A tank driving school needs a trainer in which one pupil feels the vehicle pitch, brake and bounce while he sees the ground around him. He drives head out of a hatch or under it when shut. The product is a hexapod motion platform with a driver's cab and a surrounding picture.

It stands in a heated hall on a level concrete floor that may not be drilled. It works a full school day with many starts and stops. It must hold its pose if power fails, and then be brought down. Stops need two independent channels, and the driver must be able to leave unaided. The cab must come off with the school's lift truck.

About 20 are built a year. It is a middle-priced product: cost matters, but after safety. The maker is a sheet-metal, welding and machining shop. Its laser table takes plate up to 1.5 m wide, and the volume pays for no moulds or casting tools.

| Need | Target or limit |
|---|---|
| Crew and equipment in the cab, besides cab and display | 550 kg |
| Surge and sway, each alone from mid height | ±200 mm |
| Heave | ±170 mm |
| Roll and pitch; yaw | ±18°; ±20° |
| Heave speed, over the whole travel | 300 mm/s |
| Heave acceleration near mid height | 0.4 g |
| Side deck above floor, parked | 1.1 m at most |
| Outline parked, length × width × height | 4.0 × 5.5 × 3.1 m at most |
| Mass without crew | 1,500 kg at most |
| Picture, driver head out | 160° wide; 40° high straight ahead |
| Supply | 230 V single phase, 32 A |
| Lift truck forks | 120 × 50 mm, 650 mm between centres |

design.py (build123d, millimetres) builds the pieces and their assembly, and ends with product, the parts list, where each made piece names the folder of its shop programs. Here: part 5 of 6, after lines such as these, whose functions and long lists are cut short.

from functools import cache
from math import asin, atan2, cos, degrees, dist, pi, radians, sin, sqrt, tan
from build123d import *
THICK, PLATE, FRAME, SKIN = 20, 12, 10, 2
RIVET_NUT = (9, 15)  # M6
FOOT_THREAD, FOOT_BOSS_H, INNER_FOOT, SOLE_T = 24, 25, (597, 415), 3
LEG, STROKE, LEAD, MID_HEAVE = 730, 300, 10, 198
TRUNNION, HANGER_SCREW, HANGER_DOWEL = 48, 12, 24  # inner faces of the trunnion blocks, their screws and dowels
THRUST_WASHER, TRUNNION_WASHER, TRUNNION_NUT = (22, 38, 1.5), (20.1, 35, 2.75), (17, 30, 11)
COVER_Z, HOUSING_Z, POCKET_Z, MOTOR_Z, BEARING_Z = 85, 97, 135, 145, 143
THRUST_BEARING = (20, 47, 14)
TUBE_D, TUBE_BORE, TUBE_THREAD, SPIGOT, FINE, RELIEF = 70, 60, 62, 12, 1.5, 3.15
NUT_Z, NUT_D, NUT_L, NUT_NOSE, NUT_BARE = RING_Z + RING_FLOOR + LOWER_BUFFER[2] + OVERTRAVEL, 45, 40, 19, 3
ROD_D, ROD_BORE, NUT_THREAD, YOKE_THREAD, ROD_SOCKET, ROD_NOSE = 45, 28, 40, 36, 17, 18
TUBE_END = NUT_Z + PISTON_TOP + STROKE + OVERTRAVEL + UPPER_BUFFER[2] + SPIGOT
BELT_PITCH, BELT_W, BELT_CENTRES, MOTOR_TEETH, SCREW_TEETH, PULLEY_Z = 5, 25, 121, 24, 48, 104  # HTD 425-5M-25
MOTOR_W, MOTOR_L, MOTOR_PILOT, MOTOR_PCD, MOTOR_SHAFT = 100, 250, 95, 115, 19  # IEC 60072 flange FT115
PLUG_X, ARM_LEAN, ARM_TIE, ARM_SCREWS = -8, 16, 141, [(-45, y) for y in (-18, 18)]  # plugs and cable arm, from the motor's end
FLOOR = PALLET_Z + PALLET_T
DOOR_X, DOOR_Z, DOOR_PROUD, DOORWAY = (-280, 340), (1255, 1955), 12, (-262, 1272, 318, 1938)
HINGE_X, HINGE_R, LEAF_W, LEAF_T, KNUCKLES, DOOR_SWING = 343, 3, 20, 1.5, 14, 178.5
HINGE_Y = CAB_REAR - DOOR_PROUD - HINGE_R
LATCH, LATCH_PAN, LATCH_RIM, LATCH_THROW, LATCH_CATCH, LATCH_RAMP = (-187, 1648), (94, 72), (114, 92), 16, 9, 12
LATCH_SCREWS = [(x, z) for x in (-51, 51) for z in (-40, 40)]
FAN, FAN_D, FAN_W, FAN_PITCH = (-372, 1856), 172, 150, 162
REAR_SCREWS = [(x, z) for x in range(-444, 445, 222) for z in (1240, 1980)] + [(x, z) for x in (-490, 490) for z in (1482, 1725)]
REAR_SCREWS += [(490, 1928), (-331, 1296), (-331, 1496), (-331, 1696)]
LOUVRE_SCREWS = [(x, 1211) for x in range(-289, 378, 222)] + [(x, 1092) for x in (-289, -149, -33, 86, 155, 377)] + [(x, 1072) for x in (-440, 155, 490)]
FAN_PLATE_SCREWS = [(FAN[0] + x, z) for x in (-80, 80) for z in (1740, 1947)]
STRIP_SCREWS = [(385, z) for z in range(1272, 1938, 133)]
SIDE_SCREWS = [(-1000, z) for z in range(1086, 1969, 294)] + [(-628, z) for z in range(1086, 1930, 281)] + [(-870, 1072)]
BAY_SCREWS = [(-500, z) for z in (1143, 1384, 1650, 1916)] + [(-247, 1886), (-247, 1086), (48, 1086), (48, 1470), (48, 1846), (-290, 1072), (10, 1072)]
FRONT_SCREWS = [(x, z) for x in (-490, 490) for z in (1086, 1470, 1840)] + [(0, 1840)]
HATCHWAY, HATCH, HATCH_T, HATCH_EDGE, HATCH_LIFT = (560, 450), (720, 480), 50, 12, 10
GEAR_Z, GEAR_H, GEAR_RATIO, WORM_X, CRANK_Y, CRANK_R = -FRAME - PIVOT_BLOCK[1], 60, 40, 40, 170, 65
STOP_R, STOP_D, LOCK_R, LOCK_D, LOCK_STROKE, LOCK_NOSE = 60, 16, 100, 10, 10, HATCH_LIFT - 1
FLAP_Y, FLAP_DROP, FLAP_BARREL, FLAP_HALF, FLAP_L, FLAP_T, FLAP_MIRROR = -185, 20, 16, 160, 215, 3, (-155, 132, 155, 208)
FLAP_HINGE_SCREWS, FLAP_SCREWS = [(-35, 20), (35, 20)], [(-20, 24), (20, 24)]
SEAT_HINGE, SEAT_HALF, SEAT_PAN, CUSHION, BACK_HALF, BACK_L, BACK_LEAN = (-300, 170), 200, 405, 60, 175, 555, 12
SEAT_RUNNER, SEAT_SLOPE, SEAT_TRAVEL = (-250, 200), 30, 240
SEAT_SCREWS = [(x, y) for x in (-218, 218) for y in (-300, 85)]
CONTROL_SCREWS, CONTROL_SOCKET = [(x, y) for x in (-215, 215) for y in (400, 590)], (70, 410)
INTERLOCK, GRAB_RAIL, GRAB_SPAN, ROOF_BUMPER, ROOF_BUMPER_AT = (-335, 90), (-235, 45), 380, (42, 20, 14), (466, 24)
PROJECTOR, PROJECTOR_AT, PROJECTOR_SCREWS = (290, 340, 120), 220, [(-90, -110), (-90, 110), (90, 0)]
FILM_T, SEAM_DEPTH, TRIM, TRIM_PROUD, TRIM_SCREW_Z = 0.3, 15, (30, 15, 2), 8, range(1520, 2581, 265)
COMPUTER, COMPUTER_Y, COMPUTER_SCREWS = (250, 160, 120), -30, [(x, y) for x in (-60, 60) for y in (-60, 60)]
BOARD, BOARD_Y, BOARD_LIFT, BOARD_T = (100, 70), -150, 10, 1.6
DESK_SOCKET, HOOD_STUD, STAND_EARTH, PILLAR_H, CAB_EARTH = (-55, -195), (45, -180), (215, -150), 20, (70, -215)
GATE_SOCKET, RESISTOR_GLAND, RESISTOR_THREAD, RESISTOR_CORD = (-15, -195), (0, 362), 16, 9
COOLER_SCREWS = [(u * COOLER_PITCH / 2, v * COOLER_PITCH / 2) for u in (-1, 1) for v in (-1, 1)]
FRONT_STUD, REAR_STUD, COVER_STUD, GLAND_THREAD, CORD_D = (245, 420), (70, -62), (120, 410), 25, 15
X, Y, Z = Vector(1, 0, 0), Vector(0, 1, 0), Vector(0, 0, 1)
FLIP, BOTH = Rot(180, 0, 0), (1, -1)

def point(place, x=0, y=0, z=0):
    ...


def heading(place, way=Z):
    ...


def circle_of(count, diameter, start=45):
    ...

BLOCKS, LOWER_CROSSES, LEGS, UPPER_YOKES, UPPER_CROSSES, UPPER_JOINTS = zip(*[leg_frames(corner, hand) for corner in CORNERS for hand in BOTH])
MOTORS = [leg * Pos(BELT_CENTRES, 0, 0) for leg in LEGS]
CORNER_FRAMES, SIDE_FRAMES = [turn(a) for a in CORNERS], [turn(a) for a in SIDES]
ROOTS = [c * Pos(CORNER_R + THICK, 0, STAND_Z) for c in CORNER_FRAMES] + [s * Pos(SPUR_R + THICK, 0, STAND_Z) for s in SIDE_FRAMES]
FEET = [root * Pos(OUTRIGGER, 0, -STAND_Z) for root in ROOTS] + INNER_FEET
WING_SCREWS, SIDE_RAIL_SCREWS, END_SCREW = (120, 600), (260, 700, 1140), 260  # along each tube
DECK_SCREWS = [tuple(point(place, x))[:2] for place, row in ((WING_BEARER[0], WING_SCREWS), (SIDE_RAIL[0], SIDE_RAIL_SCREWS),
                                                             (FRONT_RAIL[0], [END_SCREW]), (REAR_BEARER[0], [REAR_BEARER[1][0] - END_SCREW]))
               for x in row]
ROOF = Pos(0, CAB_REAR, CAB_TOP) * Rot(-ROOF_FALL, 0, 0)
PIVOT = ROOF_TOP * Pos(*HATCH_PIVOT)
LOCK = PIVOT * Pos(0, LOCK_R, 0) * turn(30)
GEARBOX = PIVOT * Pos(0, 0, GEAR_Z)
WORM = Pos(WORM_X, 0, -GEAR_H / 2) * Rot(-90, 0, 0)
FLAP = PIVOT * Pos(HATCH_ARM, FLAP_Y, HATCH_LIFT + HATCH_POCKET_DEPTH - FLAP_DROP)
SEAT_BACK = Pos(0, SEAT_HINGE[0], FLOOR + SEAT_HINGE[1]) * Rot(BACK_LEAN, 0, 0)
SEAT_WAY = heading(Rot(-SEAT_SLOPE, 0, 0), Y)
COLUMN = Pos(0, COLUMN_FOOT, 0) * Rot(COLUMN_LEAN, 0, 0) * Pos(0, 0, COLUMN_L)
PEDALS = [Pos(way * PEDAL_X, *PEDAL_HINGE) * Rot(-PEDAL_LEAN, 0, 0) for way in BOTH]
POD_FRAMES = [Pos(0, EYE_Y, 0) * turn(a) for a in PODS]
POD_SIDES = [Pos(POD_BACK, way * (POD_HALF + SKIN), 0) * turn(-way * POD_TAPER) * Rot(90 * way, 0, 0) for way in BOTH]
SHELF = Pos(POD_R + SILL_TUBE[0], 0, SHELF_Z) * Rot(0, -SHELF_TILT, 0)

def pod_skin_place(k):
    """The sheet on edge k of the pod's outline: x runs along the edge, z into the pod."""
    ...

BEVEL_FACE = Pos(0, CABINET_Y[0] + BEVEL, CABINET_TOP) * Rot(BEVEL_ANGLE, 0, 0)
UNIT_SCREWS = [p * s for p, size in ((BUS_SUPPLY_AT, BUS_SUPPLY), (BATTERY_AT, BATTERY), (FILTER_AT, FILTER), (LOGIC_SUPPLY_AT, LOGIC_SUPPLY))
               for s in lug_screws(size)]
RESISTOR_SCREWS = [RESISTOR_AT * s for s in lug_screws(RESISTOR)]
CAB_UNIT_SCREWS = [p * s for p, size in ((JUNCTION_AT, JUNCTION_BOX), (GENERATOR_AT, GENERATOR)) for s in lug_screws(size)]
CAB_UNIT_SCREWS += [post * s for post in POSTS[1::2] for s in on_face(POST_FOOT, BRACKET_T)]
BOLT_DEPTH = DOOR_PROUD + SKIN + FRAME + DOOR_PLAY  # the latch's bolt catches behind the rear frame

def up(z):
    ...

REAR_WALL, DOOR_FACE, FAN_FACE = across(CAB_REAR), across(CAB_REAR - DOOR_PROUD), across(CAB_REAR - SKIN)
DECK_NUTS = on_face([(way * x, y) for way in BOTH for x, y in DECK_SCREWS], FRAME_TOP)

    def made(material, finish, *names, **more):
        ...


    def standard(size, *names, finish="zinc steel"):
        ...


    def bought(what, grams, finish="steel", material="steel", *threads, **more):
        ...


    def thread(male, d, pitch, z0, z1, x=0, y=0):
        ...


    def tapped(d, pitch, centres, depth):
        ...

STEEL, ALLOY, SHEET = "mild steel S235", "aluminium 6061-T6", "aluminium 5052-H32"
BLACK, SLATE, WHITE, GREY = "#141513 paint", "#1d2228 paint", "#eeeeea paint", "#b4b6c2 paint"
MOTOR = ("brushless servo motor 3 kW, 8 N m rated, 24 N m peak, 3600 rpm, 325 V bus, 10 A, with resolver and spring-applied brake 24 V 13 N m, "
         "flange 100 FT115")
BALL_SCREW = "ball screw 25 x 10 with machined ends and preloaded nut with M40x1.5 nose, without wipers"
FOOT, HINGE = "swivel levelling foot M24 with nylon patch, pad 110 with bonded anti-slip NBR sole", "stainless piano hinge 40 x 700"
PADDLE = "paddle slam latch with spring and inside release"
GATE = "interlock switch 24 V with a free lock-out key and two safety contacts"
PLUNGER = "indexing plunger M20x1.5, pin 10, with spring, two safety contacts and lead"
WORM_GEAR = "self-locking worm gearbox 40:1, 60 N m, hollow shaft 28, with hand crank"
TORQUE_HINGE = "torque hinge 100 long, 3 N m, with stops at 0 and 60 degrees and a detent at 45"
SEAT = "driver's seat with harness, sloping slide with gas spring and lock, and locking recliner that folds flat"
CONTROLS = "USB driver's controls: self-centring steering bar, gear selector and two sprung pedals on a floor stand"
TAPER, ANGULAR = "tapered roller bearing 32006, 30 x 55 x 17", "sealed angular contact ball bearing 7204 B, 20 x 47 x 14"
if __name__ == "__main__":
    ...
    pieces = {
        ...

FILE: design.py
        **made(SHEET, WHITE, "Rear panel", "Louvre panel", "Right side panel", "Left side panel", "Right bay panel", "Left bay panel", "Side box",
               "Front panel", "Footwell", "Footwell cheek", "Fan plate", "Door"),
        **made(SHEET, BLACK, "Periscope hood", "Hood face", "Hood back", "Left pod side", "Right pod side", "Pod top", "Pod back", "Pod belly",
               "Projector shelf", "Belt lid", "Mirror flap"),
        **made(SHEET, "aluminium", "Data plate"),
        **made("acrylic", "clear", "Screen"),
        **made("FR4", "green plastic", "Interlock board"),
        **standard("ISO4017 M16x40", "Bracket bolt with thread lock"),
        **standard("ISO4017 M10x25", "Skirt bolt with thread lock"),
        **standard("ISO4017 M8x16", "Bonding bolt"),
        **standard("ISO4017 M8x20", "Lattice bolt with thread lock"),
        **standard("ISO4017 M6x30", "Jack screw with nylon patch"),
        **standard("ISO10642 M10x30", "Block screw with thread lock"),
        **standard("ISO10642 M10x40", "Saddle screw with thread lock"),
        **standard("ISO10642 M8x30", "Yoke screw with thread lock", "Cover screw with thread lock"),
        **standard("ISO4762 M5x40", "Switch screw with thread lock"),
        **standard("ISO4762 M8x25", "Ring screw with thread lock", "Motor screw with thread lock", "Trunnion screw with thread lock",
                   "Pivot screw with thread lock", "Gearbox screw with thread lock"),
        **standard("ISO4762 M10x60", "Cleat bolt"),
        **standard("ISO4762 M10x80", "Stay bolt"),
        **standard("ISO4762 M10x130", "Pod bolt"),
        **standard("ISO4762 M12x75", "Rear pallet bolt"),
        **standard("ISO4762 M12x110", "Front pallet bolt"),
        **standard("ISO7380 M3x6", "Board screw"),
        **standard("ISO7380 M4x8", "Fan screw with thread lock", "Cabinet fan screw with thread lock", "Hinge screw with thread lock",
                   "Latch screw with thread lock", "Flap screw with thread lock"),
        **standard("ISO7380 M5x10", "Cabinet screw", "Service screw", "Unit screw", "Rail screw", "Computer screw", "Box screw with nylon patch",
                   "Cable post screw", "Amplifier screw", "Lid screw with thread lock", "Arm screw with thread lock", "Guard screw with thread lock"),
        **standard("ISO7380 M4x16", "Door switch screw with nylon patch", "Skirt screw with thread lock"),
        **standard("ISO7380 M5x8", "Earth screw with lock washer"),  # its captive toothed washer is left out
        **standard("ISO7380 M6x20", "Deck screw with thread lock", "Flap hinge screw with thread lock"),
        **standard("ISO7380 M6x12", "Rear screw with thread lock", "Side screw with thread lock", "Front screw with thread lock",
                   "Projector screw with thread lock"),
        **standard("ISO7380 M5x20", "Earth stud"),
        **standard("CLINCH M4", "Door nut"),
        **standard("CLINCH M5", "Hood nut", "Service nut", "Cable post nut", "Amplifier nut"),
        **standard("ISO4032 M5", "Earth nut"),
        **standard("ISO7380 M6x16", "Pulley screw with thread lock"),
        **standard("ISO7380 M6x25", "Strip screw with thread lock"),
        **standard("ISO7380 M8x20", "Seat screw with thread lock", "Roof screw with thread lock"),
        **standard("ISO7380 M8x25", "Tray screw"),
        **standard("ISO4026 M6x6", "Piston set screw with thread lock"),
        **standard("ISO4026 M6x10", "Pin set screw with thread lock"),
        **standard("ISO4026 M8x16", "Yoke set screw with thread lock"),
        **standard("TAPPING 4.8x13", "Seam screw", "Post screw", "Header screw", "Trim screw", finish="blackened steel"),
        **standard("ISO7040 M10", "Pod nut", "Truss nut"),
        **standard("ISO7040 M12", "Pallet nut"),
        **standard("ISO7040 M20", "Pivot nut"),
        **standard("ISO2338 6x20", "Cover dowel", "Trunnion dowel", "Pivot dowel"),
        **standard("ISO2338 10x24", "Block dowel", "Saddle dowel"),
        **standard("ISO2338 16x32", "Hatch stop pin"),
        **standard("ISO4035 M20x1.5", "Hatch lock nut"),
        "Outrigger bolt with thread lock": bought("hexagon flange bolt DIN 6921 M16x40, 8.8", 112, "#c9ad6a paint", "steel", thread(True, 16, 2, 0, -40)),
        "Foot pad": bought(FOOT, 350, "black plastic", "PA6-GF30"),
        "Foot sole": bought(FOOT, 33, "black rubber", "rubber NBR"),
        "Foot stud": bought(FOOT, 470, "zinc steel", "steel", thread(True, FOOT_THREAD, 3, 50, 158)),
        "Swivel bearing cup": bought(TAPER, 60),
        "Swivel bearing cone": bought(TAPER, 110),
        "Swivel seal": bought("Nilos sealing ring 32006 XAV", 4, "zinc steel"),  # drawn flat, without its lip
        "Thrust bearing outer": bought(ANGULAR, 60),
        "Thrust bearing inner": bought(ANGULAR, 50),
        "Pin bearing": bought("sealed needle bearing HK2020 2RS", 28),
        "Trunnion bearing": bought("sealed needle bearing HK2020 2RS, 20 x 26 x 20", 28),
        "Pin washer": bought("steel-backed PTFE-lined thrust washer ISO 6525, 20 x 36 x 1.5", 8),
        "Pin shim": bought("steel shim 20 x 36, picked from 0.3 to 0.7 to leave 0.05 of end play at most", 3),
        "Trunnion thrust washer": bought("steel-backed PTFE-lined thrust washer ISO 6525, 22 x 38 x 1.5", 8),
        "Trunnion washer": bought("hardened and ground bearing washer LS2035, 20 x 35 x 2.75", 14),
        "Trunnion locknut": bought("locknut KMK3 M17x1 with locking screw", 35, "blackened steel", "steel",
                                   thread(False, TRUNNION_NUT[0], 1, 0, TRUNNION_NUT[2])),
        "Joint pin": bought("hardened and ground pin 20 h6 x 80", 197),  # its flat for the set screw is left out
        "Swivel locknut": bought("locknut KM6 M30x1.5 with locking insert", 43, "#c9ad6a paint", "steel", thread(False, 30, FINE, 0, 7)),
        "Screw locknut": bought("locknut KM4 M20x1 with locking insert", 19, "steel", "steel", thread(False, 20, 1, 0, 6)),
        "Ball screw": bought(BALL_SCREW, 1600, "steel", "steel", thread(True, 20, 1, PULLEY_Z + 1, PULLEY_Z + 12)),
        "Ball nut": bought(BALL_SCREW, 420, "steel", "steel", thread(True, NUT_THREAD, FINE, NUT_L, NUT_L + NUT_NOSE)),
        "Screw pulley": bought("hobbed steel pulley HTD 48-5M-25 with one flange, bored 20 H7 with keyway", 750, "blackened steel"),
        "Motor pulley": bought("hobbed steel pulley HTD 24-5M-25, bored 19 H7 with keyway", 170, "blackened steel"),
        "Screw key": bought("parallel key DIN 6885 A 6 x 6 x 22", 6),
        "Motor key": bought("parallel key DIN 6885 A 6 x 6 x 22", 6),
        "Circlip": bought("circlip DIN 471 12 x 1", 0.6, "blackened steel", "spring steel", flexible=True),
        "Ring magnet": bought("bonded NdFeB ring magnet 53 x 58.5 x 6, Br 0.68 T, magnetised axially, epoxy coated", 17, "dark grey plastic", "NdFeB"),
        "Piston seal": bought("O-ring 55 x 2.5 NBR 70", 1, "black rubber", "rubber NBR"),
        "Rod plug": bought("ribbed plug for a bore of 28", 3, "black plastic", "HDPE"),
        "Rod wiper": bought("rod wiper 45 x 55 x 7, polyurethane in a steel case", 12, "black rubber", "TPU"),
        "Grease nipple": bought("grease nipple DIN 71412 M6", 4, "zinc steel", "steel", thread(True, 6, 1, 0, -4)),
        "Swivel nipple": bought("grease nipple DIN 71412 A M6", 4, "zinc steel", "steel", thread(True, 6, 1, 0, -4)),
        "Breather": bought("breather filter M12x1.5", 18, "black plastic", "brass", thread(True, 12, FINE, 0, -4)),
        "Servo motor": bought(MOTOR, 7900, BLACK, "aluminium", *tapped(8, 1.25, circle_of(4, MOTOR_PCD), 16),
                              *[{"male": False, "d": 5, "pitch": 0.8, "from": [-MOTOR_W / 2, y, MOTOR_L + z], "to": [10 - MOTOR_W / 2, y, MOTOR_L + z]}
                                for z, y in ARM_SCREWS]),
        "Motor strap": bought("stainless band clamp 10 x 0.8", 35, "stainless steel", "stainless steel 304", flexible=True),
        "Motor shaft": bought(MOTOR, 320, "steel", "steel", thread(False, 6, 1, -40, -22)),
        "Toothed belt": bought("toothed belt HTD 425-5M-25, 5 mm pitch", 45, "black rubber", "rubber"),
        "Home switch": bought("magnetic home and limit switch 24 V, limit normally closed, with M8 input, lead and M8 plug", 180, "#8c2a2e plastic",
                              "PBT-GF30"),
        "Limit switch": bought("magnetic limit switch 24 V, normally closed, with band clamp for a 70 tube, lead and M8 plug", 45, "black plastic",
                               "PBT-GF30"),
        "Deck nut": bought("flush blind rivet nut M6", 3, "zinc steel", "steel", thread(False, 6, 1, -7, -RIVET_NUT[1])),
        "Fan": bought("axial fan 172 x 150 x 51, 24 V 12 W, with finger guard", 800, "dark grey plastic", "aluminium",
                      *tapped(4, 0.7, [(0, way * FAN_PITCH / 2) for way in BOTH], -12)),
        "Hinge fixed leaf": bought(HINGE, 230, "stainless steel", "stainless steel 304"),
        "Hinge door leaf": bought(HINGE, 190, "stainless steel", "stainless steel 304"),
        "Paddle latch": bought(PADDLE, 380, "stainless steel", "stainless steel 304",
                               *[thread(False, 4, 0.7, -SKIN, -SKIN - 5, x, y) for x, y in LATCH_SCREWS]),
        "Latch bolt": bought(PADDLE, 90, "zinc steel"),
        "Door foam": bought("self-adhesive EPDM foam strip", 4, "black rubber", "foam"),
        "Door magnet": bought("coded magnet for a safety switch", 10, "white plastic", "ABS"),
        "Door switch": bought("coded magnetic safety switch 24 V, two channels, with leads, range 20 mm", 12, "white plastic", "ABS"),
        "Seat base": bought(SEAT, 7000, "black paint", "steel", *tapped(8, 1.25, SEAT_SCREWS, 20)),
        "Seat": bought(SEAT, 6000, "black plastic", "steel"),
        "Seat back": bought(SEAT, 5000, "black plastic", "steel"),
        "Control stand": bought(CONTROLS, 7500, "black paint", "aluminium", *tapped(8, 1.25, CONTROL_SCREWS, 15)),
        "Steering bar": bought(CONTROLS, 900, "black plastic", "aluminium"),
        "Pedal": bought(CONTROLS, 600, "aluminium", "aluminium"),
        "Gate interlock": bought(GATE, 2200, WHITE, "aluminium", *tapped(8, 1.25, [(way * 50, 0) for way in BOTH], 16)),
        "Gate key": bought(GATE, 400, "black plastic", "aluminium"),
        "Grab rail": bought("grab handle 26 x 380, tapped M8", 500, WHITE, "aluminium", *tapped(8, 1.25, [(0, 0), (GRAB_SPAN, 0)], 16)),
        "Roof bumper": bought("self-adhesive polyurethane bumper 42 x 20 x 14", 14, "white plastic", "TPU"),
        "Hatch bush": bought("PTFE-lined wrapped bush 45 x 50 x 30", 84),
        "Pivot key": bought("parallel key DIN 6885 A 8 x 7 x 40", 17),
        "Hatch gearbox": bought(WORM_GEAR, 900, "dark grey paint", "aluminium"),
        "Hatch gear hub": bought(WORM_GEAR, 650),
        "Hatch crank": bought(WORM_GEAR, 550, "blackened steel"),
        "Coaming pad": bought("self-skinned EPDM sponge padding profile 40 x 46, 1.6 m, ends bonded", 300, "black rubber", "foam"),
        "Headrest": bought("integral-skin foam head pad 260 x 125 x 90", 400, "black rubber", "foam"),
        "Flap hinge": bought(TORQUE_HINGE, 120, "black paint", "aluminium",
                             *[thread(False, 6, 1, FLAP_DROP, FLAP_DROP - 10, x, y) for x, y in FLAP_HINGE_SCREWS]),
        "Flap hinge leaf": bought(TORQUE_HINGE, 90, "black paint", "aluminium",
                                  *[thread(False, 4, 0.7, -FLAP_BARREL / 2, 5 - FLAP_BARREL / 2, x, y) for x, y in FLAP_SCREWS]),
        "Flap mirror": bought("shatterproof front-surface mirror 310 x 76 x 2, on elastic adhesive", 125, "chrome", "aluminium"),
        "Flap edging": bought("sponge rubber edging 12 round, for 3 mm sheet", 12, "black rubber", "foam"),
        "Hatch lock": bought(PLUNGER, 90, "blackened steel", "steel", thread(True, 20, FINE, -30, LOCK_NOSE)),
        "Hatch lock pin": bought(PLUNGER, 50, "black plastic"),
        "Periscope": bought("periscope prism block", 700, "#24382c plastic", "acrylic"),
        "Screen tape": bought("double-sided acrylic foam tape 12 x 1", 40, "dark grey plastic", "foam"),
        "Screen film": bought("self-adhesive rear-projection film, matt grey diffuser, gain 1, cut from a 1524 roll", 600, "#8f8e92 plastic", "PVC"),
        "Seam strip": bought("self-adhesive open-cell foam strip 15 x 35, black", 20, "black rubber", "foam"),
        **{name: bought("stainless shim washer 10.5 x 50, picked from 0.5 to 6 thick", 45, "stainless steel", "stainless steel 304")
           for name in ("Pod shim", "Truss shim")},
        "Lattice washer": bought("large washer ISO 7093 M8, 8.4 x 24 x 2", 6, "zinc steel"),
        "Mirror": bought("front-surface mirror 760 x 525 x 3", 2990, "chrome", "glass"),
        "Projector": bought("video projector 230 V 300 W", 7500, GREY, "aluminium", *tapped(6, 1, PROJECTOR_SCREWS, 14)),
        "Servo amplifier": bought("flange-mounted servo amplifier 325 V DC, 10 A rated, 12.5 A peak, resolver input, CANopen, safe torque off with "
                                  "limit switch input, safe brake output", 1400, "dark grey paint", "aluminium"),
        "Bus supply": bought("DC bus supply 230 V to 325 V, 5 kW lasting, 10 kW for 3 s, with brake chopper, battery charger and parking converter",
                             3500, "dark grey paint", "aluminium"),
        "Battery": bought("sealed lead battery pack 48 V 5 Ah with fuse, for parking", 7600, "black plastic", "ABS"),
        "Braking resistor": bought("braking resistor 15 ohm 300 W in a cage with thermal switch", 900, "aluminium", "aluminium"),
        "Mains filter": bought("mains filter 250 V 36 A with earth terminals", 700, "zinc steel"),
        "DIN rail": bought("top-hat rail EN 60715 35 x 7.5 x 370", 125, "zinc steel"),
        "Breaker": bought("two-pole main switch and circuit breaker C32, rail clip", 240, "light grey plastic", "PA6 V0"),
        "Cab breaker": bought("circuit breaker C6 with 30 mA residual current trip, 1P+N, rail clip", 130, "light grey plastic", "PA6 V0"),
        "Logic breaker": bought("circuit breaker C6, 1P+N, rail clip", 120, "light grey plastic", "PA6 V0"),
        "Terminals": bought("distribution terminals L, N and PE, 41 A, rail clip", 240, "grey plastic", "PA6 V0"),
        "Tie mount": bought("self-adhesive cable tie mount 20 x 20", 1, "black plastic", "PA6"),
        "Contactor": bought("contactor 40 A with mirror contact, coil 24 V with diode, rail clip", 380, "light grey plastic", "PA6 V0"),
        "Safety relay": bought("safety relay 24 V with four two-channel inputs, enabling and fault inputs, monitored reset, feedback loop and "
                               "delayed contacts, rail clip", 320, "yellow plastic", "PA6 V0"),
        "Logic supply": bought("buffered power supply 230 V to 24 V 20 A with fused outputs", 1100, "aluminium", "aluminium"),
        "Board pillar": bought("hexagon pillar M3 x 10, male and female", 2, "brass", "brass", thread(True, 3, 0.5, 0, -5),
                               thread(False, 3, 0.5, BOARD_LIFT, BOARD_LIFT - 7)),
        "Motion computer": bought("fanless motion control computer 24 V 30 W, Ethernet and CANopen", 3800, GREY, "aluminium",
                                  *tapped(5, 0.8, COMPUTER_SCREWS, 12)),
        "Cab socket": bought("M23 panel socket, 12 poles, 250 V 8 A, M20x1.5", 60, "zinc steel", "brass", thread(True, 20, FINE, 0, -12)),
        "Desk socket": bought("M12 panel socket with leads, 8 poles, M16x1.5", 25, "zinc steel", "brass", thread(True, 16, FINE, 0, -10)),
        **{name: bought("locknut M16x1.5", 8, "zinc steel", "brass", thread(False, 16, FINE, 0, 5))
           for name in ("Desk socket nut", "Gate socket nut", "Resistor gland nut")},
        "Gate socket": bought("M12 panel socket with leads, 12 poles, M16x1.5", 25, "zinc steel", "brass", thread(True, 16, FINE, 0, -10)),
        "Resistor gland": bought("cable gland M16x1.5 for cable of 5 to 10 mm", 25, "zinc steel", "brass", thread(True, RESISTOR_THREAD, FINE, 0, -9)),
        "Cabinet fan guard": bought("wire finger guard for a 120 fan", 45, "black paint"),
        "Cabinet fan": bought("axial fan 120 x 120 x 38, 24 V 20 W, 310 m3/h free, 260 Pa", 400, "black plastic", "aluminium",
                              *tapped(4, 0.7, COOLER_SCREWS, -10)),
        "Earth pillar": bought("hexagon pillar M5 x 20, male and female", 13, "brass", "brass", thread(True, 5, 0.8, 0, -8),
                               thread(False, 5, 0.8, PILLAR_H, PILLAR_H - 12)),
        "Socket nut": bought("locknut M20x1.5", 14, "zinc steel", "brass", thread(False, 20, FINE, 0, 6)),
        "Mains gland": bought("cable gland M25x1.5 for cable of 11 to 17 mm", 20, "black plastic", "PA6", thread(True, GLAND_THREAD, FINE, 0, -9)),
        "Gland nut": bought("locknut M25x1.5", 14, "zinc steel", "brass", thread(False, GLAND_THREAD, FINE, 0, 5)),
        "Junction box": bought("cab distribution box 230 V with fused outlets and 24 V supply", 1400, "dark grey paint", "aluminium"),
        "Image generator": bought("rugged fanless image generator computer 230 V 150 W, three HDMI outputs, USB and Ethernet", 3000, GREY, "aluminium"),
        "Grommet": bought("rubber grommet for a 40 mm hole", 9, "black rubber", "rubber"),
        "Stop button": bought("emergency stop button in a box, two normally closed contacts", 250, "red plastic", "PC"),
    }

    # ============================================================ Bodies, joins and order
    def each(name, count, group=1):
        """The copies of a piece that belong to one of several like groups."""
        return [f"{name}-{k}" for k in range((group - 1) * count + 1, group * count + 1)]

    def of(k, *names):
        return [f"{name}-{k}" for name in names]

    def put(what, way=None, travel=100, **more):
        return {"put": [what] if isinstance(what, str) else what, **({} if way is None else {"from": way, "travel": travel}), **more}

    def aside(name, steps, way=None, travel=100, **more):
        """Builds a group aside, and puts it in."""
        return [{"group": name, "steps": steps}, put("@" + name, way, travel, **more)]

    def join(how, first, *others):
        joins.extend([first, other, how] for other in others)

    def in_eye(j):
        return [copy for name in ("Pin bearing", "Pin shim", "Pin washer") for copy in each(name, 2, j)]

    joins, joints, loops, couples, drives = [], [], [], [], []
    bodies = {"base": ["Base plate-1"], "platform": []}

    # The stand: MAG fillet welds
    order = [put("Hub plate-1")]
    for k, side in enumerate(SIDE_FRAMES, 1):
        out = heading(side, X)
        order += [put(f"Spoke-{k}", -Z), put(f"Stand beam-{k}", out), put(each("Foot boss", 2, k), -Z), put(f"Spur-{k}", out),
                  put(each("Spur brace", 2, k), Z), put(f"Spur flange-{k}", out),
                  put(each("Stand riser", 2, k), Z), put(each("Anchor bush", 2, k) + each("Riser cap", 2, k), Z)]
        for riser, cap in zip(each("Stand riser", 2, k), each("Riser cap", 2, k)):
            join("weld", riser, cap)
        join("weld", f"Stand beam-{k}", f"Spoke-{k}", f"Spur-{k}", *each("Foot boss", 2, k), *each("Spur brace", 2, k), *each("Stand riser", 2, k),
             f"Corner plate-{k}", f"Corner plate-{k % 3 + 1}")
        join("weld", f"Spur-{k}", f"Spur flange-{k}", *each("Spur brace", 2, k))
        join("weld", "Hub plate-1", f"Spoke-{k}")
        join("weld", f"Stand riser-{2 * k - 1}", f"Anchor bush-{2 * k - 1}", f"Corner plate-{k % 3 + 1}")
        join("weld", f"Stand riser-{2 * k}", f"Anchor bush-{2 * k}", f"Corner plate-{k}")
        join("weld", f"Corner plate-{k}", f"Anchor block-{k}")
    for k, corner in enumerate(CORNER_FRAMES, 1):
        order += aside(f"corner {k}", [put(f"Corner plate-{k}"), put(f"Anchor block-{k}", -heading(corner, X))], heading(corner, X))
    for k, root in enumerate(ROOTS, 1):
        out = heading(root, X)
        order += [*aside(f"outrigger {k}", [put(f"Outrigger flange-{k}"), put(f"Outrigger tube-{k}", out), put(f"Outrigger boss-{k}", out)], out),
                  put(each("Outrigger bolt with thread lock", 4, k), out, 50)]
        join("weld", f"Outrigger tube-{k}", f"Outrigger flange-{k}", f"Outrigger boss-{k}")
    order += [put(of(k, "Foot pad", "Foot sole", "Foot stud"), -Z, 70) for k in range(1, len(FEET) + 1)]
    join("weld", "Base plate-1", *each("Lower bracket", 3))
    order += aside("base plate", [put("Base plate-1"), put(each("Lower bracket", 3), Z), put(each("Block dowel", 12), Z),
                                  put(each("Swivel block", 6), Z), put(each("Block screw with thread lock", 24), -Z)], Z)
    order += [put(each("Bracket bolt with thread lock", 9) + ["Bonding bolt-1"], Z, 160)]

    # The cabinet, while the middle is open
    slope = heading(BEVEL_FACE)
    rail_devices = [*of(1, "Breaker", "Cab breaker", "Logic breaker", "Terminals", "Safety relay"), *each("Contactor", 2)]
    join("snap", "DIN rail-1", *rail_devices)
    join("press", "Cabinet hood-1", *each("Hood nut", 6), *each("Cable post nut", 4), *each("Amplifier nut", 12))
    join("weld", "Cabinet hood-1", *each("Cable bridge", 3))
    join("press", "Cabinet rear-1", *each("Service nut", 4))
    order += [
        put(each("Tray spacer", 6), Z), *aside("tray", [put("Cabinet tray-1"), put("Earth stud-1", -Z), put("Earth nut-1", Z)], Z),
        put(each("Tray screw", 6), Z), put("DIN rail-1", Z), put(each("Rail screw", 3), Z), put(rail_devices, Z),
        put(each("Board pillar", 4) + ["Earth pillar-1"], Z), put("Interlock board-1", Z), put(each("Board screw", 4), Z),
        put(of(1, "Bus supply", "Battery", "Braking resistor", "Mains filter", "Logic supply"), Z, 300),
        put(each("Unit screw", len(UNIT_SCREWS + RESISTOR_SCREWS)), Z, 300),
        put(each("Tie mount", 2), Z),
        *aside("cabinet front", [put("Cabinet front-1"), put(["Mains gland-1", "Resistor gland-1", "Earth stud-3"], Y),
                                 put(["Gland nut-1", "Resistor gland nut-1", "Earth nut-5"], -Y)], Y, 50),
        put(each("Cabinet screw", 6, 3)[::2], Y, 30), put("Earth nut-2", path=[Z * 100, Y * -30, Z * 200]), put("Earth nut-6", path=[Y * -25, Z * 200]),
        put("Earth screw with lock washer-1", Z, 300),
        *aside("cabinet hood", [put("Cabinet hood-1"), put(each("Cable bridge", 3), Z), put(each("Cable post nut", 4) + each("Amplifier nut", 12), -Z, 300),
                                *[put(each("Hood nut", 3, k), path=[out * -10, Z * -300]) for k, out in enumerate((slope, Y), 1)],
                                put(["Cable post-1", "Cable post-3"], Z), put(each("Cable post screw", 4), Z, 130),
                                put("Motion computer-1", Z, 130), put(each("Computer screw", 4), -Z),
                                put(of(1, "Cab socket", "Desk socket", "Gate socket") + ["Earth stud-2"], Z),
                                put(of(1, "Socket nut", "Desk socket nut", "Gate socket nut") + ["Earth nut-3"], -Z, 300),
                                put("Cabinet fan-1", path=[X * 10, Z * -200]), put("Cabinet fan guard-1", -X, 20),
                                put(each("Cabinet fan screw with thread lock", 4), -X, 20)], Z, 300),
        put(each("Servo amplifier", 6), Z, 200), put(each("Amplifier screw", 12), Z, 130),
        put("Earth nut-4", path=[Z * -40, Y * -150]),
        put(each("Cabinet screw", 3, 1), X, 30), put(each("Cabinet screw", 3, 2), -X, 30), put(each("Cabinet screw", 6, 3)[1::2], Y, 30),
        *aside("cabinet rear", [put("Cabinet rear-1"), put(each("Service nut", 4), Y), put("Earth stud-4", slope), put("Earth nut-7", -slope),
                                put("Earth nut-8", -slope)], -Y, 100),
        put(each("Cabinet screw", 6, 2)[::2], -Y, 30), put(each("Cabinet screw", 6, 2)[1::2], slope, 30),
        *aside("service cover", [put("Service cover-1"), put("Earth stud-5", -Y), put("Earth nut-9", Y), put("Earth nut-10", Y)], -Y, 40),
        put(each("Service screw", 4), -Y, 30),
    ]

    # The legs. 8 N m at the motor, through 2:1 and a lead of 10 at 88%, give 8.8 kN; its brake holds 16 kN. The amplifier stops at 12.5 A, 10 N m and
    # 11 kN, for which belt, screw and joints are sized. Over the 64 end positions, the moving 630 kg and the rated 550 ask 6.2 kN of a leg with that
    # load on the middle of the floor, 7.9 with it on the seat and 8.4 with it in the middle of the cab.
    for k, (leg, lower, upper, motor) in enumerate(zip(LEGS, LOWER_CROSSES, UPPER_CROSSES, MOTORS), 1):
        along, side, shank, shaft = heading(leg), heading(leg, X), heading(lower), heading(upper)
        rising = shank * (-1) ** (k + 1)
        cups, cones, seals = (each(name, 2, k) for name in ("Swivel bearing cup", "Swivel bearing cone", "Swivel seal"))
        outers, inners = (each(name, 2, k) for name in ("Thrust bearing outer", "Thrust bearing inner"))
        bodies[f"lower cross {k}"] = [*of(k, "Lower cross", "Swivel locknut"), *cones, *seals, *in_eye(k)]
        bodies[f"cylinder {k}"] = [
            *of(k, "Belt housing", "Belt cover", "Belt lid", "Lower yoke", "Joint pin", "Pin set screw with thread lock", "Bearing ring", "Actuator tube",
                "Nose cap", "Nose bush", "Rod wiper", "Lower buffer", "Upper buffer", "Grease nipple", "Servo motor", "Jack screw with nylon patch",
                "Motor strap", "Cable arm", "Toothed belt", "Home switch", "Limit switch"),
            f"Tie mount-{13 + k}", *outers, *each("Breather", 2, k), *each("Yoke screw with thread lock", 4, k),
            *each("Cover screw with thread lock", 4, k), *each("Cover dowel", 2, k), *each("Ring screw with thread lock", 4, k),
            *each("Motor screw with thread lock", 4, k), *each("Switch screw with thread lock", 2, k), *each("Lid screw with thread lock", 3, k),
            *each("Arm screw with thread lock", 2, k)]
        bodies[f"screw {k}"] = [*of(k, "Ball screw", "Screw pulley", "Screw key", "Screw locknut", "Tip guide", "Circlip"), *inners]
        bodies[f"rotor {k}"] = of(k, "Motor shaft", "Motor pulley", "Motor key", "Pulley flange", "Pulley screw with thread lock")
        bodies[f"rod {k}"] = [*of(k, "Rod", "Rod plug", "Piston", "Ball nut", "Wear band", "Ring magnet", "Piston seal", "Upper yoke",
                                  "Yoke set screw with thread lock"), *of(k + 6, "Joint pin", "Pin set screw with thread lock"),
                              *each("Piston set screw with thread lock", 2, k)]
        bodies[f"upper cross {k}"] = [*of(k, "Upper cross", "Trunnion washer", "Trunnion locknut"), *in_eye(k + 6)]
        # The passive ranges cover all 64 end positions of the legs
        joints += [
            {"name": f"lower swivel {k}", "type": "hinge", "on": "base", "moves": f"lower cross {k}", "at": leg.position, "axis": rising,
             "range": [-40, 40]},
            {"name": f"lower pin {k}", "type": "hinge", "on": f"lower cross {k}", "moves": f"cylinder {k}", "at": leg.position,
             "axis": -heading(leg, Y), "range": [-35, 35]},
            # The rod turns a little in its tube, as a leg between two cross joints must
            {"name": f"leg {k}", "type": "turn-slide", "on": f"cylinder {k}", "moves": f"rod {k}", "at": point(leg, z=TUBE_END), "axis": along,
             "range": {"slide": [0, STROKE], "turn": [-45, 45]}},
            {"name": f"upper pin {k}", "type": "hinge", "on": f"rod {k}", "moves": f"upper cross {k}", "at": upper.position,
             "axis": heading(upper, Y), "range": [-38, 32]},
            {"name": f"screw {k}", "type": "hinge", "on": f"cylinder {k}", "moves": f"screw {k}", "at": point(leg, z=BEARING_Z + THRUST_BEARING[2]),
             "axis": along},
            {"name": f"motor {k}", "type": "hinge", "on": f"cylinder {k}", "moves": f"rotor {k}", "at": point(motor, z=MOTOR_Z), "axis": along},
        ]
        if k == 1:
            joints += [{"name": "upper trunnion 1", "type": "hinge", "on": "upper cross 1", "moves": "platform", "at": upper.position, "axis": shaft,
                        "range": [-52, 30]}]
        else:  # one at each trunnion block
            loops += [{"between": [f"upper cross {k}", "platform"], "at": point(upper, z=way * (TRUNNION + THICK / 2)), "axis": shaft}
                      for way in BOTH]
        couples += [{"follows": f"screw {k}", "drive": f"leg {k}.slide", "ratio": -360 / LEAD, "between": of(k, "Ball screw", "Ball nut"),
                     "unit": True},
                    {"follows": f"motor {k}", "drive": f"screw {k}", "between": of(k, "Motor pulley", "Screw pulley"), "belt": f"Toothed belt-{k}"}]
        drives += [{"joint": f"leg {k}.slide", "by": of(k, "Servo motor", "Motor shaft"), "rated": 8800, "peak": 11000, "speed": 300, "brake": True}]
        join("press", f"Lower bracket-{(k + 1) // 2}", *each("Block dowel", 2, k))
        join("press", f"Swivel block-{k}", *cups)
        join("press", f"Belt housing-{k}", *each("Cover dowel", 2, k))
        join("press", f"Nose cap-{k}", *of(k, "Nose bush", "Rod wiper"))
        join("press", f"Piston-{k}", f"Wear band-{k}")
        join("press", f"Rod-{k}", f"Rod plug-{k}")
        join("press", f"Ball screw-{k}", f"Screw key-{k}")  # both key seats are P9
        join("press", f"Motor shaft-{k}", f"Motor key-{k}")
        join("glue", f"Piston-{k}", f"Ring magnet-{k}")
        join("glue", f"Bearing ring-{k}", f"Lower buffer-{k}")
        join("glue", f"Nose cap-{k}", f"Upper buffer-{k}")
        join("press", f"Trunnion saddle-{k}", f"Saddle dowel-{k}", *each("Trunnion dowel", 4, k))
        join("clamp", f"Motor strap-{k}", *of(k, "Servo motor", "Actuator tube"))
        join("clamp", f"Limit switch-{k}", f"Actuator tube-{k}")
        steps = [
            put(f"Belt housing-{k}"), put([outers[0], inners[0]], along, 50), put([outers[1], inners[1]], along, 50), put(f"Bearing ring-{k}", along),
            put(each("Ring screw with thread lock", 4, k), along), put(f"Lower buffer-{k}", along), put(f"Jack screw with nylon patch-{k}", side, 140),
            put(of(k, "Ball screw", "Ball nut"), along, 120), put(f"Screw key-{k}", path=[side * 5, along * -60]),
            put(f"Screw pulley-{k}", -along, 60), put(f"Screw locknut-{k}", -along, 40),
            *aside(f"piston {k}", [put(f"Piston-{k}"), put(f"Wear band-{k}", -along), put(f"Ring magnet-{k}", -along),
                                   put(f"Piston seal-{k}", along)], along, 440),
            put(f"Tip guide-{k}", along, 40), put(f"Circlip-{k}", along, 20), put(f"Rod-{k}", along, 400),
            put(each("Piston set screw with thread lock", 2, k), heading(leg, Y), 20), put(f"Actuator tube-{k}", along, 520),
            put(f"Limit switch-{k}", along, 200),
            *aside(f"nose {k}", [put(f"Nose cap-{k}"), put(f"Nose bush-{k}", along), put(f"Rod wiper-{k}", along),
                                 put(f"Upper buffer-{k}", -along)], along, 120),
            put(f"Grease nipple-{k}", -side, 20), put(each("Breather", 2, k), side, 150), put(f"Rod plug-{k}", along, 20), put(f"Upper yoke-{k}", along, 40),
            put(f"Yoke set screw with thread lock-{k}", heading(upper, Y), 40),
            *aside(f"motor {k}", [put(of(k, "Servo motor", "Motor shaft")), put(f"Motor key-{k}", side, 20), put(f"Motor pulley-{k}", -along, 60)],
                   along, 60),
            put(f"Toothed belt-{k}", -along, 50), put(each("Motor screw with thread lock", 4, k), -along, 70), put(f"Pulley flange-{k}", -along, 30),
            put(f"Pulley screw with thread lock-{k}", -along, 30), put(each("Cover dowel", 2, k), -along, 30),
            *aside(f"cover {k}", [put(f"Belt cover-{k}"), put(f"Lower yoke-{k}", -along), put(each("Yoke screw with thread lock", 4, k), along, 40)],
                   -along, 40), put(each("Cover screw with thread lock", 4, k), -along, 40),
            put(f"Belt lid-{k}", -along, 40), put(each("Lid screw with thread lock", 3, k), -along, 40), put(f"Motor strap-{k}", in_place="wound"),
            put(f"Cable arm-{k}", heading(leg, Y)), put(each("Arm screw with thread lock", 2, k), path=[side * -12, heading(leg, Y) * 100]),
            put(f"Home switch-{k}", -side, 40), put(each("Switch screw with thread lock", 2, k), -side, 60),
            put(f"Tie mount-{13 + k}", heading(leg, Y), 20),
        ]
        for j, cross, fork, place, way in ((k, f"Lower cross-{k}", f"Lower yoke-{k}", lower, -along),
                                           (k + 6, f"Upper cross-{k}", f"Upper yoke-{k}", upper, along)):
            pin, needles = heading(place, Y), each("Pin bearing", 2, j)
            join("press", cross, *needles)
            for shim, washer in zip(each("Pin shim", 2, j), each("Pin washer", 2, j)):
                join("glue", shim, cross, washer)  # retaining compound: only the washer's lined face slides
            join("press", fork, f"Joint pin-{j}")
            steps += [*aside(f"cross {j}", [put(cross), *[put(copy, pin * (-1) ** n, 30) for n, copy in enumerate(in_eye(j))]], way),
                      put(f"Joint pin-{j}", pin), put(f"Pin set screw with thread lock-{j}", way, 30)]
        thrust = each("Trunnion thrust washer", 2, k)
        join("glue", f"Trunnion block-{2 * k - 1}", *thrust)  # centred on a mandrel
        for j, way, more in ((2 * k - 1, shaft, [put(thrust[0], -shaft, 30), put(thrust[1], shaft, 30)]), (2 * k, -shaft, [])):
            join("press", f"Trunnion block-{j}", f"Trunnion bearing-{j}")
            steps += aside(f"trunnion block {j}", [put(f"Trunnion block-{j}"), put(f"Trunnion bearing-{j}", way, 30), *more], way, 50)
        steps += [put(f"Trunnion washer-{k}", shaft, 30), put(f"Trunnion locknut-{k}", shaft, 30)]
        steps += [*aside(f"saddle {k}", [put(f"Trunnion saddle-{k}"), put(each("Trunnion dowel", 4, k), -Z, 30), put(f"Saddle dowel-{k}", Z, 30)], Z, 40),
                  put(each("Trunnion screw with thread lock", 4, k), Z, 40), put(seals[0], shank)]
        order += [put([cups[0], cones[0]], -shank, 30), put([cups[1], cones[1]], shank, 30),
                  *aside(f"leg {k}", steps, -shank, 92, turn={"at": leg.position, "axis": rising, "angle": 14}),
                  put(seals[1], shank, 20), put(f"Swivel locknut-{k}", shank, 20), put(f"Swivel nipple-{k}", Z, 30)]
    fixed_steps = len(order)

    # The moving frame: MAG fillet welds. All sleeves are welded in a chamfer and dressed flush; the chamfer is left out
    steps = [put("Frame end-1"), put(each("Frame side", 3), Z), put(["Frame end-2", "Frame end-3"], Z), put(each("Upper bracket", 3), Z),
             put(each("Deck joist", 4) + each("Rear tie", 2) + each("Deck strut", 2), Z),
             put(of(1, "Rear bearer", "Front rail"), Z), put(each("Wing bearer", 2), Z), put(each("Side rail", 2), Z),
             put(each("Frame gusset", 3), -Z), put(each("Frame sleeve", 4) + each("Bearer sleeve", 4), Z),
             *[put(each("Rail sleeve", 4, k), heading(pod, X)) for k, pod in enumerate(POD_FRAMES, 1)], put(each("Tie mount", 6, 2), -Z),
             put("Tie mount-13", Z)]
    join("weld", "Rear bearer-1", *each("Bearer sleeve", 4))
    for k, rail in enumerate(("Side rail-1", "Front rail-1", "Side rail-2"), 1):
        join("weld", rail, *each("Rail sleeve", 4, k))
    for k, beyond in enumerate(("Deck strut-1", "Front rail-1", "Deck strut-2"), 1):
        join("weld", f"Frame end-{k}", f"Frame side-{k}", f"Frame side-{(k + 1) % 3 + 1}", f"Upper bracket-{k}", f"Frame gusset-{k}")
        join("weld", f"Upper bracket-{k}", f"Frame gusset-{k}", beyond)
        join("weld", f"Frame gusset-{k}", beyond)
    for k in (1, 2):
        join("weld", f"Side rail-{k}", f"Wing bearer-{k}", "Front rail-1", f"Deck joist-{k}", f"Deck joist-{k + 2}")
        join("weld", f"Frame side-{k}", f"Deck joist-{k}", f"Deck joist-{k + 2}", *each("Frame sleeve", 2, k))
        join("weld", f"Wing bearer-{k}", "Rear bearer-1", f"Deck strut-{k}")
        join("weld", f"Rear tie-{k}", "Rear bearer-1", "Frame side-3")
        rails = [f"Wing bearer-{k}"] * len(WING_SCREWS) + [f"Side rail-{k}"] * len(SIDE_RAIL_SCREWS) + of(1, "Front rail", "Rear bearer")
        for rail, nut in zip(rails, each("Deck nut", len(DECK_SCREWS), k)):
            join("crimp", rail, nut)
    # A fixture holds legs and frame until the saddles are screwed on; it is left out
    order += [*aside("moving frame", steps, Z, 150), put(each("Saddle screw with thread lock", 24), Z, 50),
              put(each("Deck nut", len(DECK_NUTS)), Z, 30), put(of(1, "Right deck", "Left deck"), Z),
              put(each("Deck screw with thread lock", len(DECK_NUTS)), Z, 30), put(each("Fork guard", 2), -Y),
              put(each("Guard screw with thread lock", 4), -Y, 30)]

    # The cab: its frame is TIG welded, its panels are screwed on
    side_screws = len(SIDE_SCREWS + BAY_SCREWS)
    join("weld", "Pallet plate-1", *of(1, "Right fork tube", "Left fork tube", "Rear frame", "Front frame"), *each("Pallet rib", 4),
         *each("Side frame", 2))
    join("weld", "Roof-1", "Bulkhead-1", *each("Side frame", 2), *each("Roof wedge", 2))
    for k, fork in enumerate(of(1, "Right fork tube", "Left fork tube"), 1):
        join("weld", fork, *each("Pallet rib", 2, k))
        join("weld", f"Side frame-{k}", "Rear frame-1", "Front frame-1")
        join("weld", f"Roof wedge-{k}", "Bulkhead-1")
    join("weld", "Right bay panel-1", "Side box-1")
    join("weld", "Pivot block-1", "Roof-1", "Side frame-1")
    join("weld", "Front panel-1", "Footwell-1", *each("Footwell cheek", 2))
    join("weld", "Footwell-1", *each("Footwell cheek", 2))
    join("weld", "Periscope hood-1", "Hood face-1", "Hood back-1", "Hatch-1")
    join("glue", "Hatch-1", *each("Periscope", 3), "Hatch pad-1")
    join("glue", "Mirror flap-1", "Flap mirror-1", "Flap edging-1")
    join("glue", "Roof-1", "Coaming pad-1", "Roof bumper-1")
    join("glue", "Bulkhead-1", "Headrest-1")
    join("glue", "Rear panel-1", "Data plate-1")
    join("glue", "Door-1", "Door foam-1", "Door magnet-1")
    join("press", "Door-1", *each("Door nut", 4))
    join("press", "Roof-1", "Hatch stop pin-1")
    join("press", "Pivot block-1", *each("Hatch bush", 2))
    join("press", "Hatch-1", *each("Pivot dowel", 2))
    join("press", "Hatch pivot-1", "Pivot key-1")
    steps = [
        put("Pallet plate-1"), put(of(1, "Right fork tube", "Left fork tube"), -Z), put(each("Pallet rib", 4), -Z), put(each("Side frame", 2), Z),
        put("Rear frame-1", -Y), put("Front frame-1", Y),
        *aside("roof", [put("Roof-1"), put("Pivot block-1", -heading(ROOF))], Z), put("Bulkhead-1", Z), put(each("Roof wedge", 2), Z),
        put("Pallet skirt-1", X), put("Pallet skirt-2", -X),
        *[put(each("Skirt bolt with thread lock", 2, k) + each("Skirt screw with thread lock", 3, k), X * way, 40) for k, way in enumerate(BOTH, 1)],
        put(of(1, "Gate interlock", "Gate key"), heading(ROOF)), put(of(1, "Grab rail", "Roof bumper"), heading(ROOF)),
        put(each("Roof screw with thread lock", 4), path=[heading(ROOF) * -225, Y * 1200]),
        put(of(1, "Seat base", "Seat", "Seat back"), path=[Z * 2, Y * 1200]),
        put(of(1, "Control stand", "Steering bar") + each("Pedal", 2), path=[Z * 2, Y * 700]),
        put(each("Seat screw with thread lock", 8), -Z, 30), put(of(1, "Junction box", "Image generator") + ["Cable post-2", "Cable post-4"], -Z),
        put(each("Box screw with nylon patch", len(CAB_UNIT_SCREWS)) + ["Tie mount-26", "Tie mount-27"], -Z, 130),
        put("Stop button-1", path=[Y * -150, X * -200]), put(each("Box screw with nylon patch", 2, 5), path=[Y * -150, X * -200]),
        put("Grommet-1", path=[Z * 30, Y * -300, Z * 300, Y * -500]),
        put(each("Tie mount", 2, 2) + ["Tie mount-21"], path=[Z * 300, Y * 100, X * -300]),
        put([*each("Tie mount", 2, 3), "Tie mount-20", "Door switch-1"], path=[Y * 150, X * -300]),
        put(each("Door switch screw with nylon patch", 2), path=[Y * 150, X * -300]), put("Tie mount-22", path=[Y * -150, X * -200]),
        put(["Tie mount-23", "Tie mount-24", "Tie mount-25"], path=[Z * -100, Y * 300]),
        *[put(f"Hatch bush-{k}", path=[heading(ROOF) * -130, Y * 600]) for k in (2, 1)],
        put(of(1, "Hatch stop pin", "Hatch washer", "Coaming pad"), heading(ROOF), 60), put("Headrest-1", Y),
        *aside("hatch", [put("Hatch-1"), *aside("hood", [put("Periscope hood-1"), put("Hood face-1", -Y), put("Hood back-1", Y)], heading(ROOF)),
                         put(each("Pivot dowel", 2), heading(ROOF)), put(each("Periscope", 3) + ["Hatch pad-1"], -heading(ROOF), 120),
                         *aside("flap", [put("Mirror flap-1"), put("Flap mirror-1", heading(ROOF)), put("Flap edging-1", heading(ROOF, Y)),
                                         put(of(1, "Flap hinge", "Flap hinge leaf"), heading(ROOF)),
                                         put(each("Flap screw with thread lock", 2), -heading(ROOF))], -heading(ROOF)),
                         put(each("Flap hinge screw with thread lock", 2), heading(ROOF), 40)], heading(ROOF), 40),
        *aside("pivot", [put("Hatch pivot-1"), put("Pivot key-1", X)], heading(ROOF), 300), put(each("Pivot screw with thread lock", 4), heading(ROOF)),
        put(of(1, "Hatch gearbox", "Hatch gear hub", "Hatch crank"), path=[heading(ROOF) * -110, Y * 600]),
        put(each("Gearbox screw with thread lock", 4) + ["Pivot nut-1"], path=[heading(ROOF) * -150, Y * 600]),
        *aside("hatch lock", [put(of(1, "Hatch lock", "Hatch lock pin")), put("Hatch lock nut-1", heading(ROOF))],
               path=[heading(ROOF) * -220, Y * 700]),
        put(of(1, "Rear panel", "Louvre panel"), -Y), put("Data plate-1", -Y),
        *aside("fan", [put("Fan plate-1"), put("Fan-1", Y), put(each("Fan screw with thread lock", 2), -Y, 20)], -Y),
        put(each("Rear screw with thread lock", len(REAR_SCREWS + LOUVRE_SCREWS + FAN_PLATE_SCREWS)), -Y, 30),
    ]
    order += [
        *aside("cab", steps, Z), put(each("Front pallet bolt", 4) + each("Rear pallet bolt", 4), Z, 220), put(each("Pallet nut", 8), -Z, 30),
        put("Earth screw with lock washer-2", -Z, 60), put("Earth screw with lock washer-3", path=[Y * 60, Z * -130, Y * -1200]),
        put("Right side panel-1", X), put(of(1, "Left side panel", "Left bay panel"), -X),
        *aside("side box", [put("Right bay panel-1"), put("Side box-1", X)], X),
        put(each("Side screw with thread lock", side_screws, 1), X, 30), put(each("Side screw with thread lock", side_screws, 2), -X, 30),
        *aside("footwell", [put("Front panel-1"), put("Footwell-1", Y), put(each("Footwell cheek", 2), Y, 600)], Y, 600),
        put(each("Front screw with thread lock", len(FRONT_SCREWS)), Y, 30),
        *aside("door", [put("Door-1"), put(each("Door nut", 4) + of(1, "Door foam", "Door magnet"), Y), put(of(1, "Paddle latch", "Latch bolt"), Y),
                        put("Latch bezel-1", -Y), put(each("Latch screw with thread lock", 4), -Y, 20),
                        put(of(1, "Hinge fixed leaf", "Hinge door leaf"), -Y), put("Hinge strip-1", Y),
                        put(each("Hinge screw with thread lock", 8), -Y, 20)], path=[Y * -0.4, X * 14, Y * -100]),
        put(each("Strip screw with thread lock", len(STRIP_SCREWS)), -Y, 40),
    ]

    # The pods: TIG welded frames, screwed skins; the screen is bonded with elastic tape, the mirror and its battens with silicone
    for k, pod in enumerate(POD_FRAMES, 1):
        out, left, inward = heading(pod, X), heading(pod, Y), heading(pod * pod_skin_place(2))
        for post, strut in zip(each("Pod post", 2, k), each("Shelf strut", 2, k)):
            join("weld", post, *of(k, "Pod header", "Pod sill", "Pod rail"))
            join("weld", strut, *of(k, "Pod sill", "Projector shelf"))
        join("weld", f"Pod rail-{k}", f"Projector shelf-{k}")
        join("weld", f"Pod rail-{k}", *each("Pod sleeve", 4, k))
        join("weld", f"Pod header-{k}", *each("Header sleeve", 2, k))
        join("glue", f"Screen tape-{k}", *each("Pod post", 2, k), *of(k, "Pod header", "Pod sill", "Screen"))
        join("glue", f"Screen-{k}", f"Screen film-{k}")
        for batten in each("Mirror batten", 2, k):
            join("glue", batten, *of(k, "Pod back", "Mirror"))
        steps = [put(f"Pod rail-{k}"), put(each("Pod post", 2, k), out, 200), put(of(k, "Pod header", "Pod sill"), out, 200),
                 put(f"Projector shelf-{k}", out), put(each("Shelf strut", 2, k), left, 20),
                 put(each("Pod sleeve", 4, k), out), put(each("Header sleeve", 2, k), Z),
                 put(f"Projector-{k}", path=[heading(pod * SHELF) * 5, heading(pod * SHELF, X) * 500]),
                 put(each("Projector screw with thread lock", 3, k), -heading(pod * SHELF), 30), put(f"Screen tape-{k}", -out),
                 *aside(f"screen {k}", [put(f"Screen-{k}"), put(f"Screen film-{k}", -out)], -out),
                 put(f"Pod top-{k}", Z), put(each("Header screw", 3, k), Z, 30),
                 put(f"Left pod side-{k}", left), put(f"Right pod side-{k}", -left), put(each("Post screw", 6, 2 * k - 1), left, 30),
                 put(each("Post screw", 6, 2 * k), -left, 30)]
        steps[-4:-4] = [*aside(f"pod back {k}", [put(f"Pod back-{k}"), put(each("Mirror batten", 2, k), inward), put(f"Mirror-{k}", inward)], out),
                        put(f"Pod belly-{k}", -Z)]
        steps += [put(each("Seam screw", 10, 2 * k - 1 + j), -heading(pod * POD_SIDES[j]), 30) for j in (0, 1)]
        if k < 3:
            join("glue", f"Pod post-{2 * k - 1}", f"Seam strip-{k}")
            steps += [put(f"Seam strip-{k}", left)]
        if k != 2:
            steps += [put(f"Screen trim-{(k + 1) // 2}", left * (k - 2)), put(each("Trim screw", len(TRIM_SCREW_Z), (k + 1) // 2), left * (k - 2), 30)]
        order += [put(each("Pod shim", 4, k), Z), *aside(f"pod {k}", steps, out, 200), put(each("Clamp washer", 4, k), out, 130),
                  put(each("Pod bolt", 4, k), out, 140), put(each("Pod nut", 4, k), path=[out * -30, Z * -120])]

    carriers = [*["Base plate-1"] * 2, *["Pallet plate-1"] * 2, *["Rear frame-1"] * 2,
                *[f"{name}-{k}" for k in (1, 2) for name in ("Frame side", "Deck joist", "Deck joist")], "Frame end-2", *each("Servo motor", 6),
                "Rear frame-1", "Pallet plate-1", "Front frame-1", *["Roof-1"] * 3, *["Pallet plate-1"] * 2]
    for k, carrier in enumerate(carriers, 1):
        join("glue", carrier, f"Tie mount-{k}")

    # The truss: TIG welds
    join("weld", "Truss chord-1", "Truss hanger-1", *each("Truss post", 2), *each("Truss stay", 2), *each("Truss cleat", 2))
    join("weld", "Truss crown-1", *each("Truss post", 2), *each("Truss rafter", 2))
    for k in (1, 2):
        join("weld", f"Truss cleat-{k}", f"Truss rafter-{k}")
        join("weld", f"Truss stay-{k}", f"Stay sleeve-{k}", f"Truss link-{k}")
        join("weld", f"Truss link-{k}", f"Stay sleeve-{k + 2}")
    steps = [put("Truss chord-1"), put("Truss hanger-1", -Z), put(each("Truss post", 2), Z), put("Truss crown-1", Z), put(each("Truss rafter", 2), Z),
             put(each("Truss cleat", 2) + each("Truss stay", 2), Y, 200),
             put(each("Truss link", 2), Z), put(each("Stay sleeve", 4), Z)]
    order += [put(each("Truss shim", 6), Z), *aside("truss", steps, Z), put(each("Cleat bolt", 2) + each("Stay bolt", 4), Z),
              put(each("Clamp washer", 6, 3), -Z, 30), put(each("Truss nut", 6), -Z, 30), put("Lattice-1", -Y, 50),
              put(each("Lattice washer", 8), -Y, 30), put(each("Lattice bolt with thread lock", 8), -Y, 30)]

    # Fan rotors, latch paddle, gate key, stop button and levelling feet have no joints of their own
    bodies["door"] = [*of(1, "Door", "Door foam", "Door magnet", "Hinge door leaf", "Paddle latch", "Latch bezel"), *each("Door nut", 4),
                      *each("Latch screw with thread lock", 4), *each("Hinge screw with thread lock", 4, 2)]
    bodies["latch bolt"], bodies["lock pin"] = ["Latch bolt-1"], ["Hatch lock pin-1"]
    bodies["hatch"] = [*of(1, "Hatch", "Hatch pivot", "Pivot key", "Pivot nut", "Hatch gear hub", "Hatch pad", "Flap hinge", "Periscope hood", "Hood face",
                           "Hood back"), *each("Periscope", 3), *each("Pivot screw with thread lock", 4), *each("Pivot dowel", 2),
                       *each("Flap hinge screw with thread lock", 2)]
    bodies["hatch crank"] = ["Hatch crank-1"]
    bodies["mirror flap"] = [*of(1, "Flap hinge leaf", "Mirror flap", "Flap mirror", "Flap edging"), *each("Flap screw with thread lock", 2)]
    couples += [{"follows": "hatch crank", "drive": "hatch", "ratio": GEAR_RATIO, "between": ["Hatch crank-1", "Hatch gear hub-1"], "unit": True}]
    bodies |= {"seat": ["Seat-1"], "seat back": ["Seat back-1"], "steering bar": ["Steering bar-1"], "throttle": ["Pedal-1"], "brake pedal": ["Pedal-2"]}
    joints += [
        {"name": "door", "type": "hinge", "on": "platform", "moves": "door", "at": [HINGE_X, HINGE_Y, sum(DOOR_Z) / 2], "axis": Z,
         "range": [0, DOOR_SWING], "after": {"latch": LATCH_THROW}, "holds_by": ["Latch bolt-1", "Rear frame-1"]},
        {"name": "latch", "type": "slide", "on": "door", "moves": "latch bolt", "at": point(DOOR_FACE, *LATCH, -BOLT_DEPTH - 5), "axis": X,
         "range": [0, LATCH_THROW], "holds_by": ["Paddle latch-1", "Latch bolt-1"]},
        {"name": "hatch", "type": "hinge", "on": "platform", "moves": "hatch", "at": point(PIVOT, z=HATCH_T / 2), "axis": heading(ROOF),
         "range": [0, 180], "after": {"hatch lock": LOCK_STROKE}, "holds_by": ["Hatch gearbox-1", "Hatch gear hub-1"]},
        {"name": "hatch crank", "type": "hinge", "on": "platform", "moves": "hatch crank", "at": (GEARBOX * WORM).position, "axis": heading(ROOF, Y)},
        {"name": "mirror flap", "type": "hinge", "on": "hatch", "moves": "mirror flap", "at": FLAP.position, "axis": -X, "range": [0, 60],
         "after": {"hatch lock": LOCK_STROKE, "hatch": 180}, "holds_by": ["Flap hinge-1", "Flap hinge leaf-1"]},
        {"name": "hatch lock", "type": "slide", "on": "platform", "moves": "lock pin", "at": point(LOCK, z=-20), "axis": -heading(ROOF),
         "range": [0, LOCK_STROKE], "holds_by": ["Hatch lock-1", "Hatch lock pin-1"]},
        {"name": "seat slide", "type": "slide", "on": "platform", "moves": "seat", "at": [0, SEAT_RUNNER[0], FLOOR + SEAT_RUNNER[1]], "axis": SEAT_WAY,
         "range": [0, SEAT_TRAVEL], "holds_by": ["Seat base-1", "Seat-1"]},
        {"name": "seat back", "type": "hinge", "on": "seat", "moves": "seat back", "at": SEAT_BACK.position, "axis": X, "range": [0, 90 - BACK_LEAN],
         "holds_by": ["Seat-1", "Seat back-1"]},
        {"name": "steering", "type": "hinge", "on": "platform", "moves": "steering bar", "at": (up(FLOOR) * COLUMN).position, "axis": heading(COLUMN),
         "range": [-30, 30], "holds_by": ["Control stand-1", "Steering bar-1"]},
        *[{"name": name, "type": "hinge", "on": "platform", "moves": name, "at": (up(FLOOR) * PEDALS[k]).position, "axis": -X, "range": [0, 18],
           "holds_by": ["Control stand-1", f"Pedal-{k + 1}"]} for k, name in enumerate(("throttle", "brake pedal"))],
    ]

    def copies_in(steps):
        return [name for step in steps for name in (copies_in(step["steps"]) if "group" in step else step["put"]) if not name.startswith("@")]

    elsewhere = {name for copies in bodies.values() for name in copies}
    bodies["platform"] = [name for name in copies_in(order[fixed_steps:]) if name not in elsewhere]
    bodies["platform"] += [copy for name, count in (("block", 12), ("bearing", 12), ("thrust washer", 12), ("saddle", 6), ("dowel", 24),
                                                    ("screw with thread lock", 24))
                           for copy in each("Trunnion " + name, count)] + each("Saddle dowel", 6)
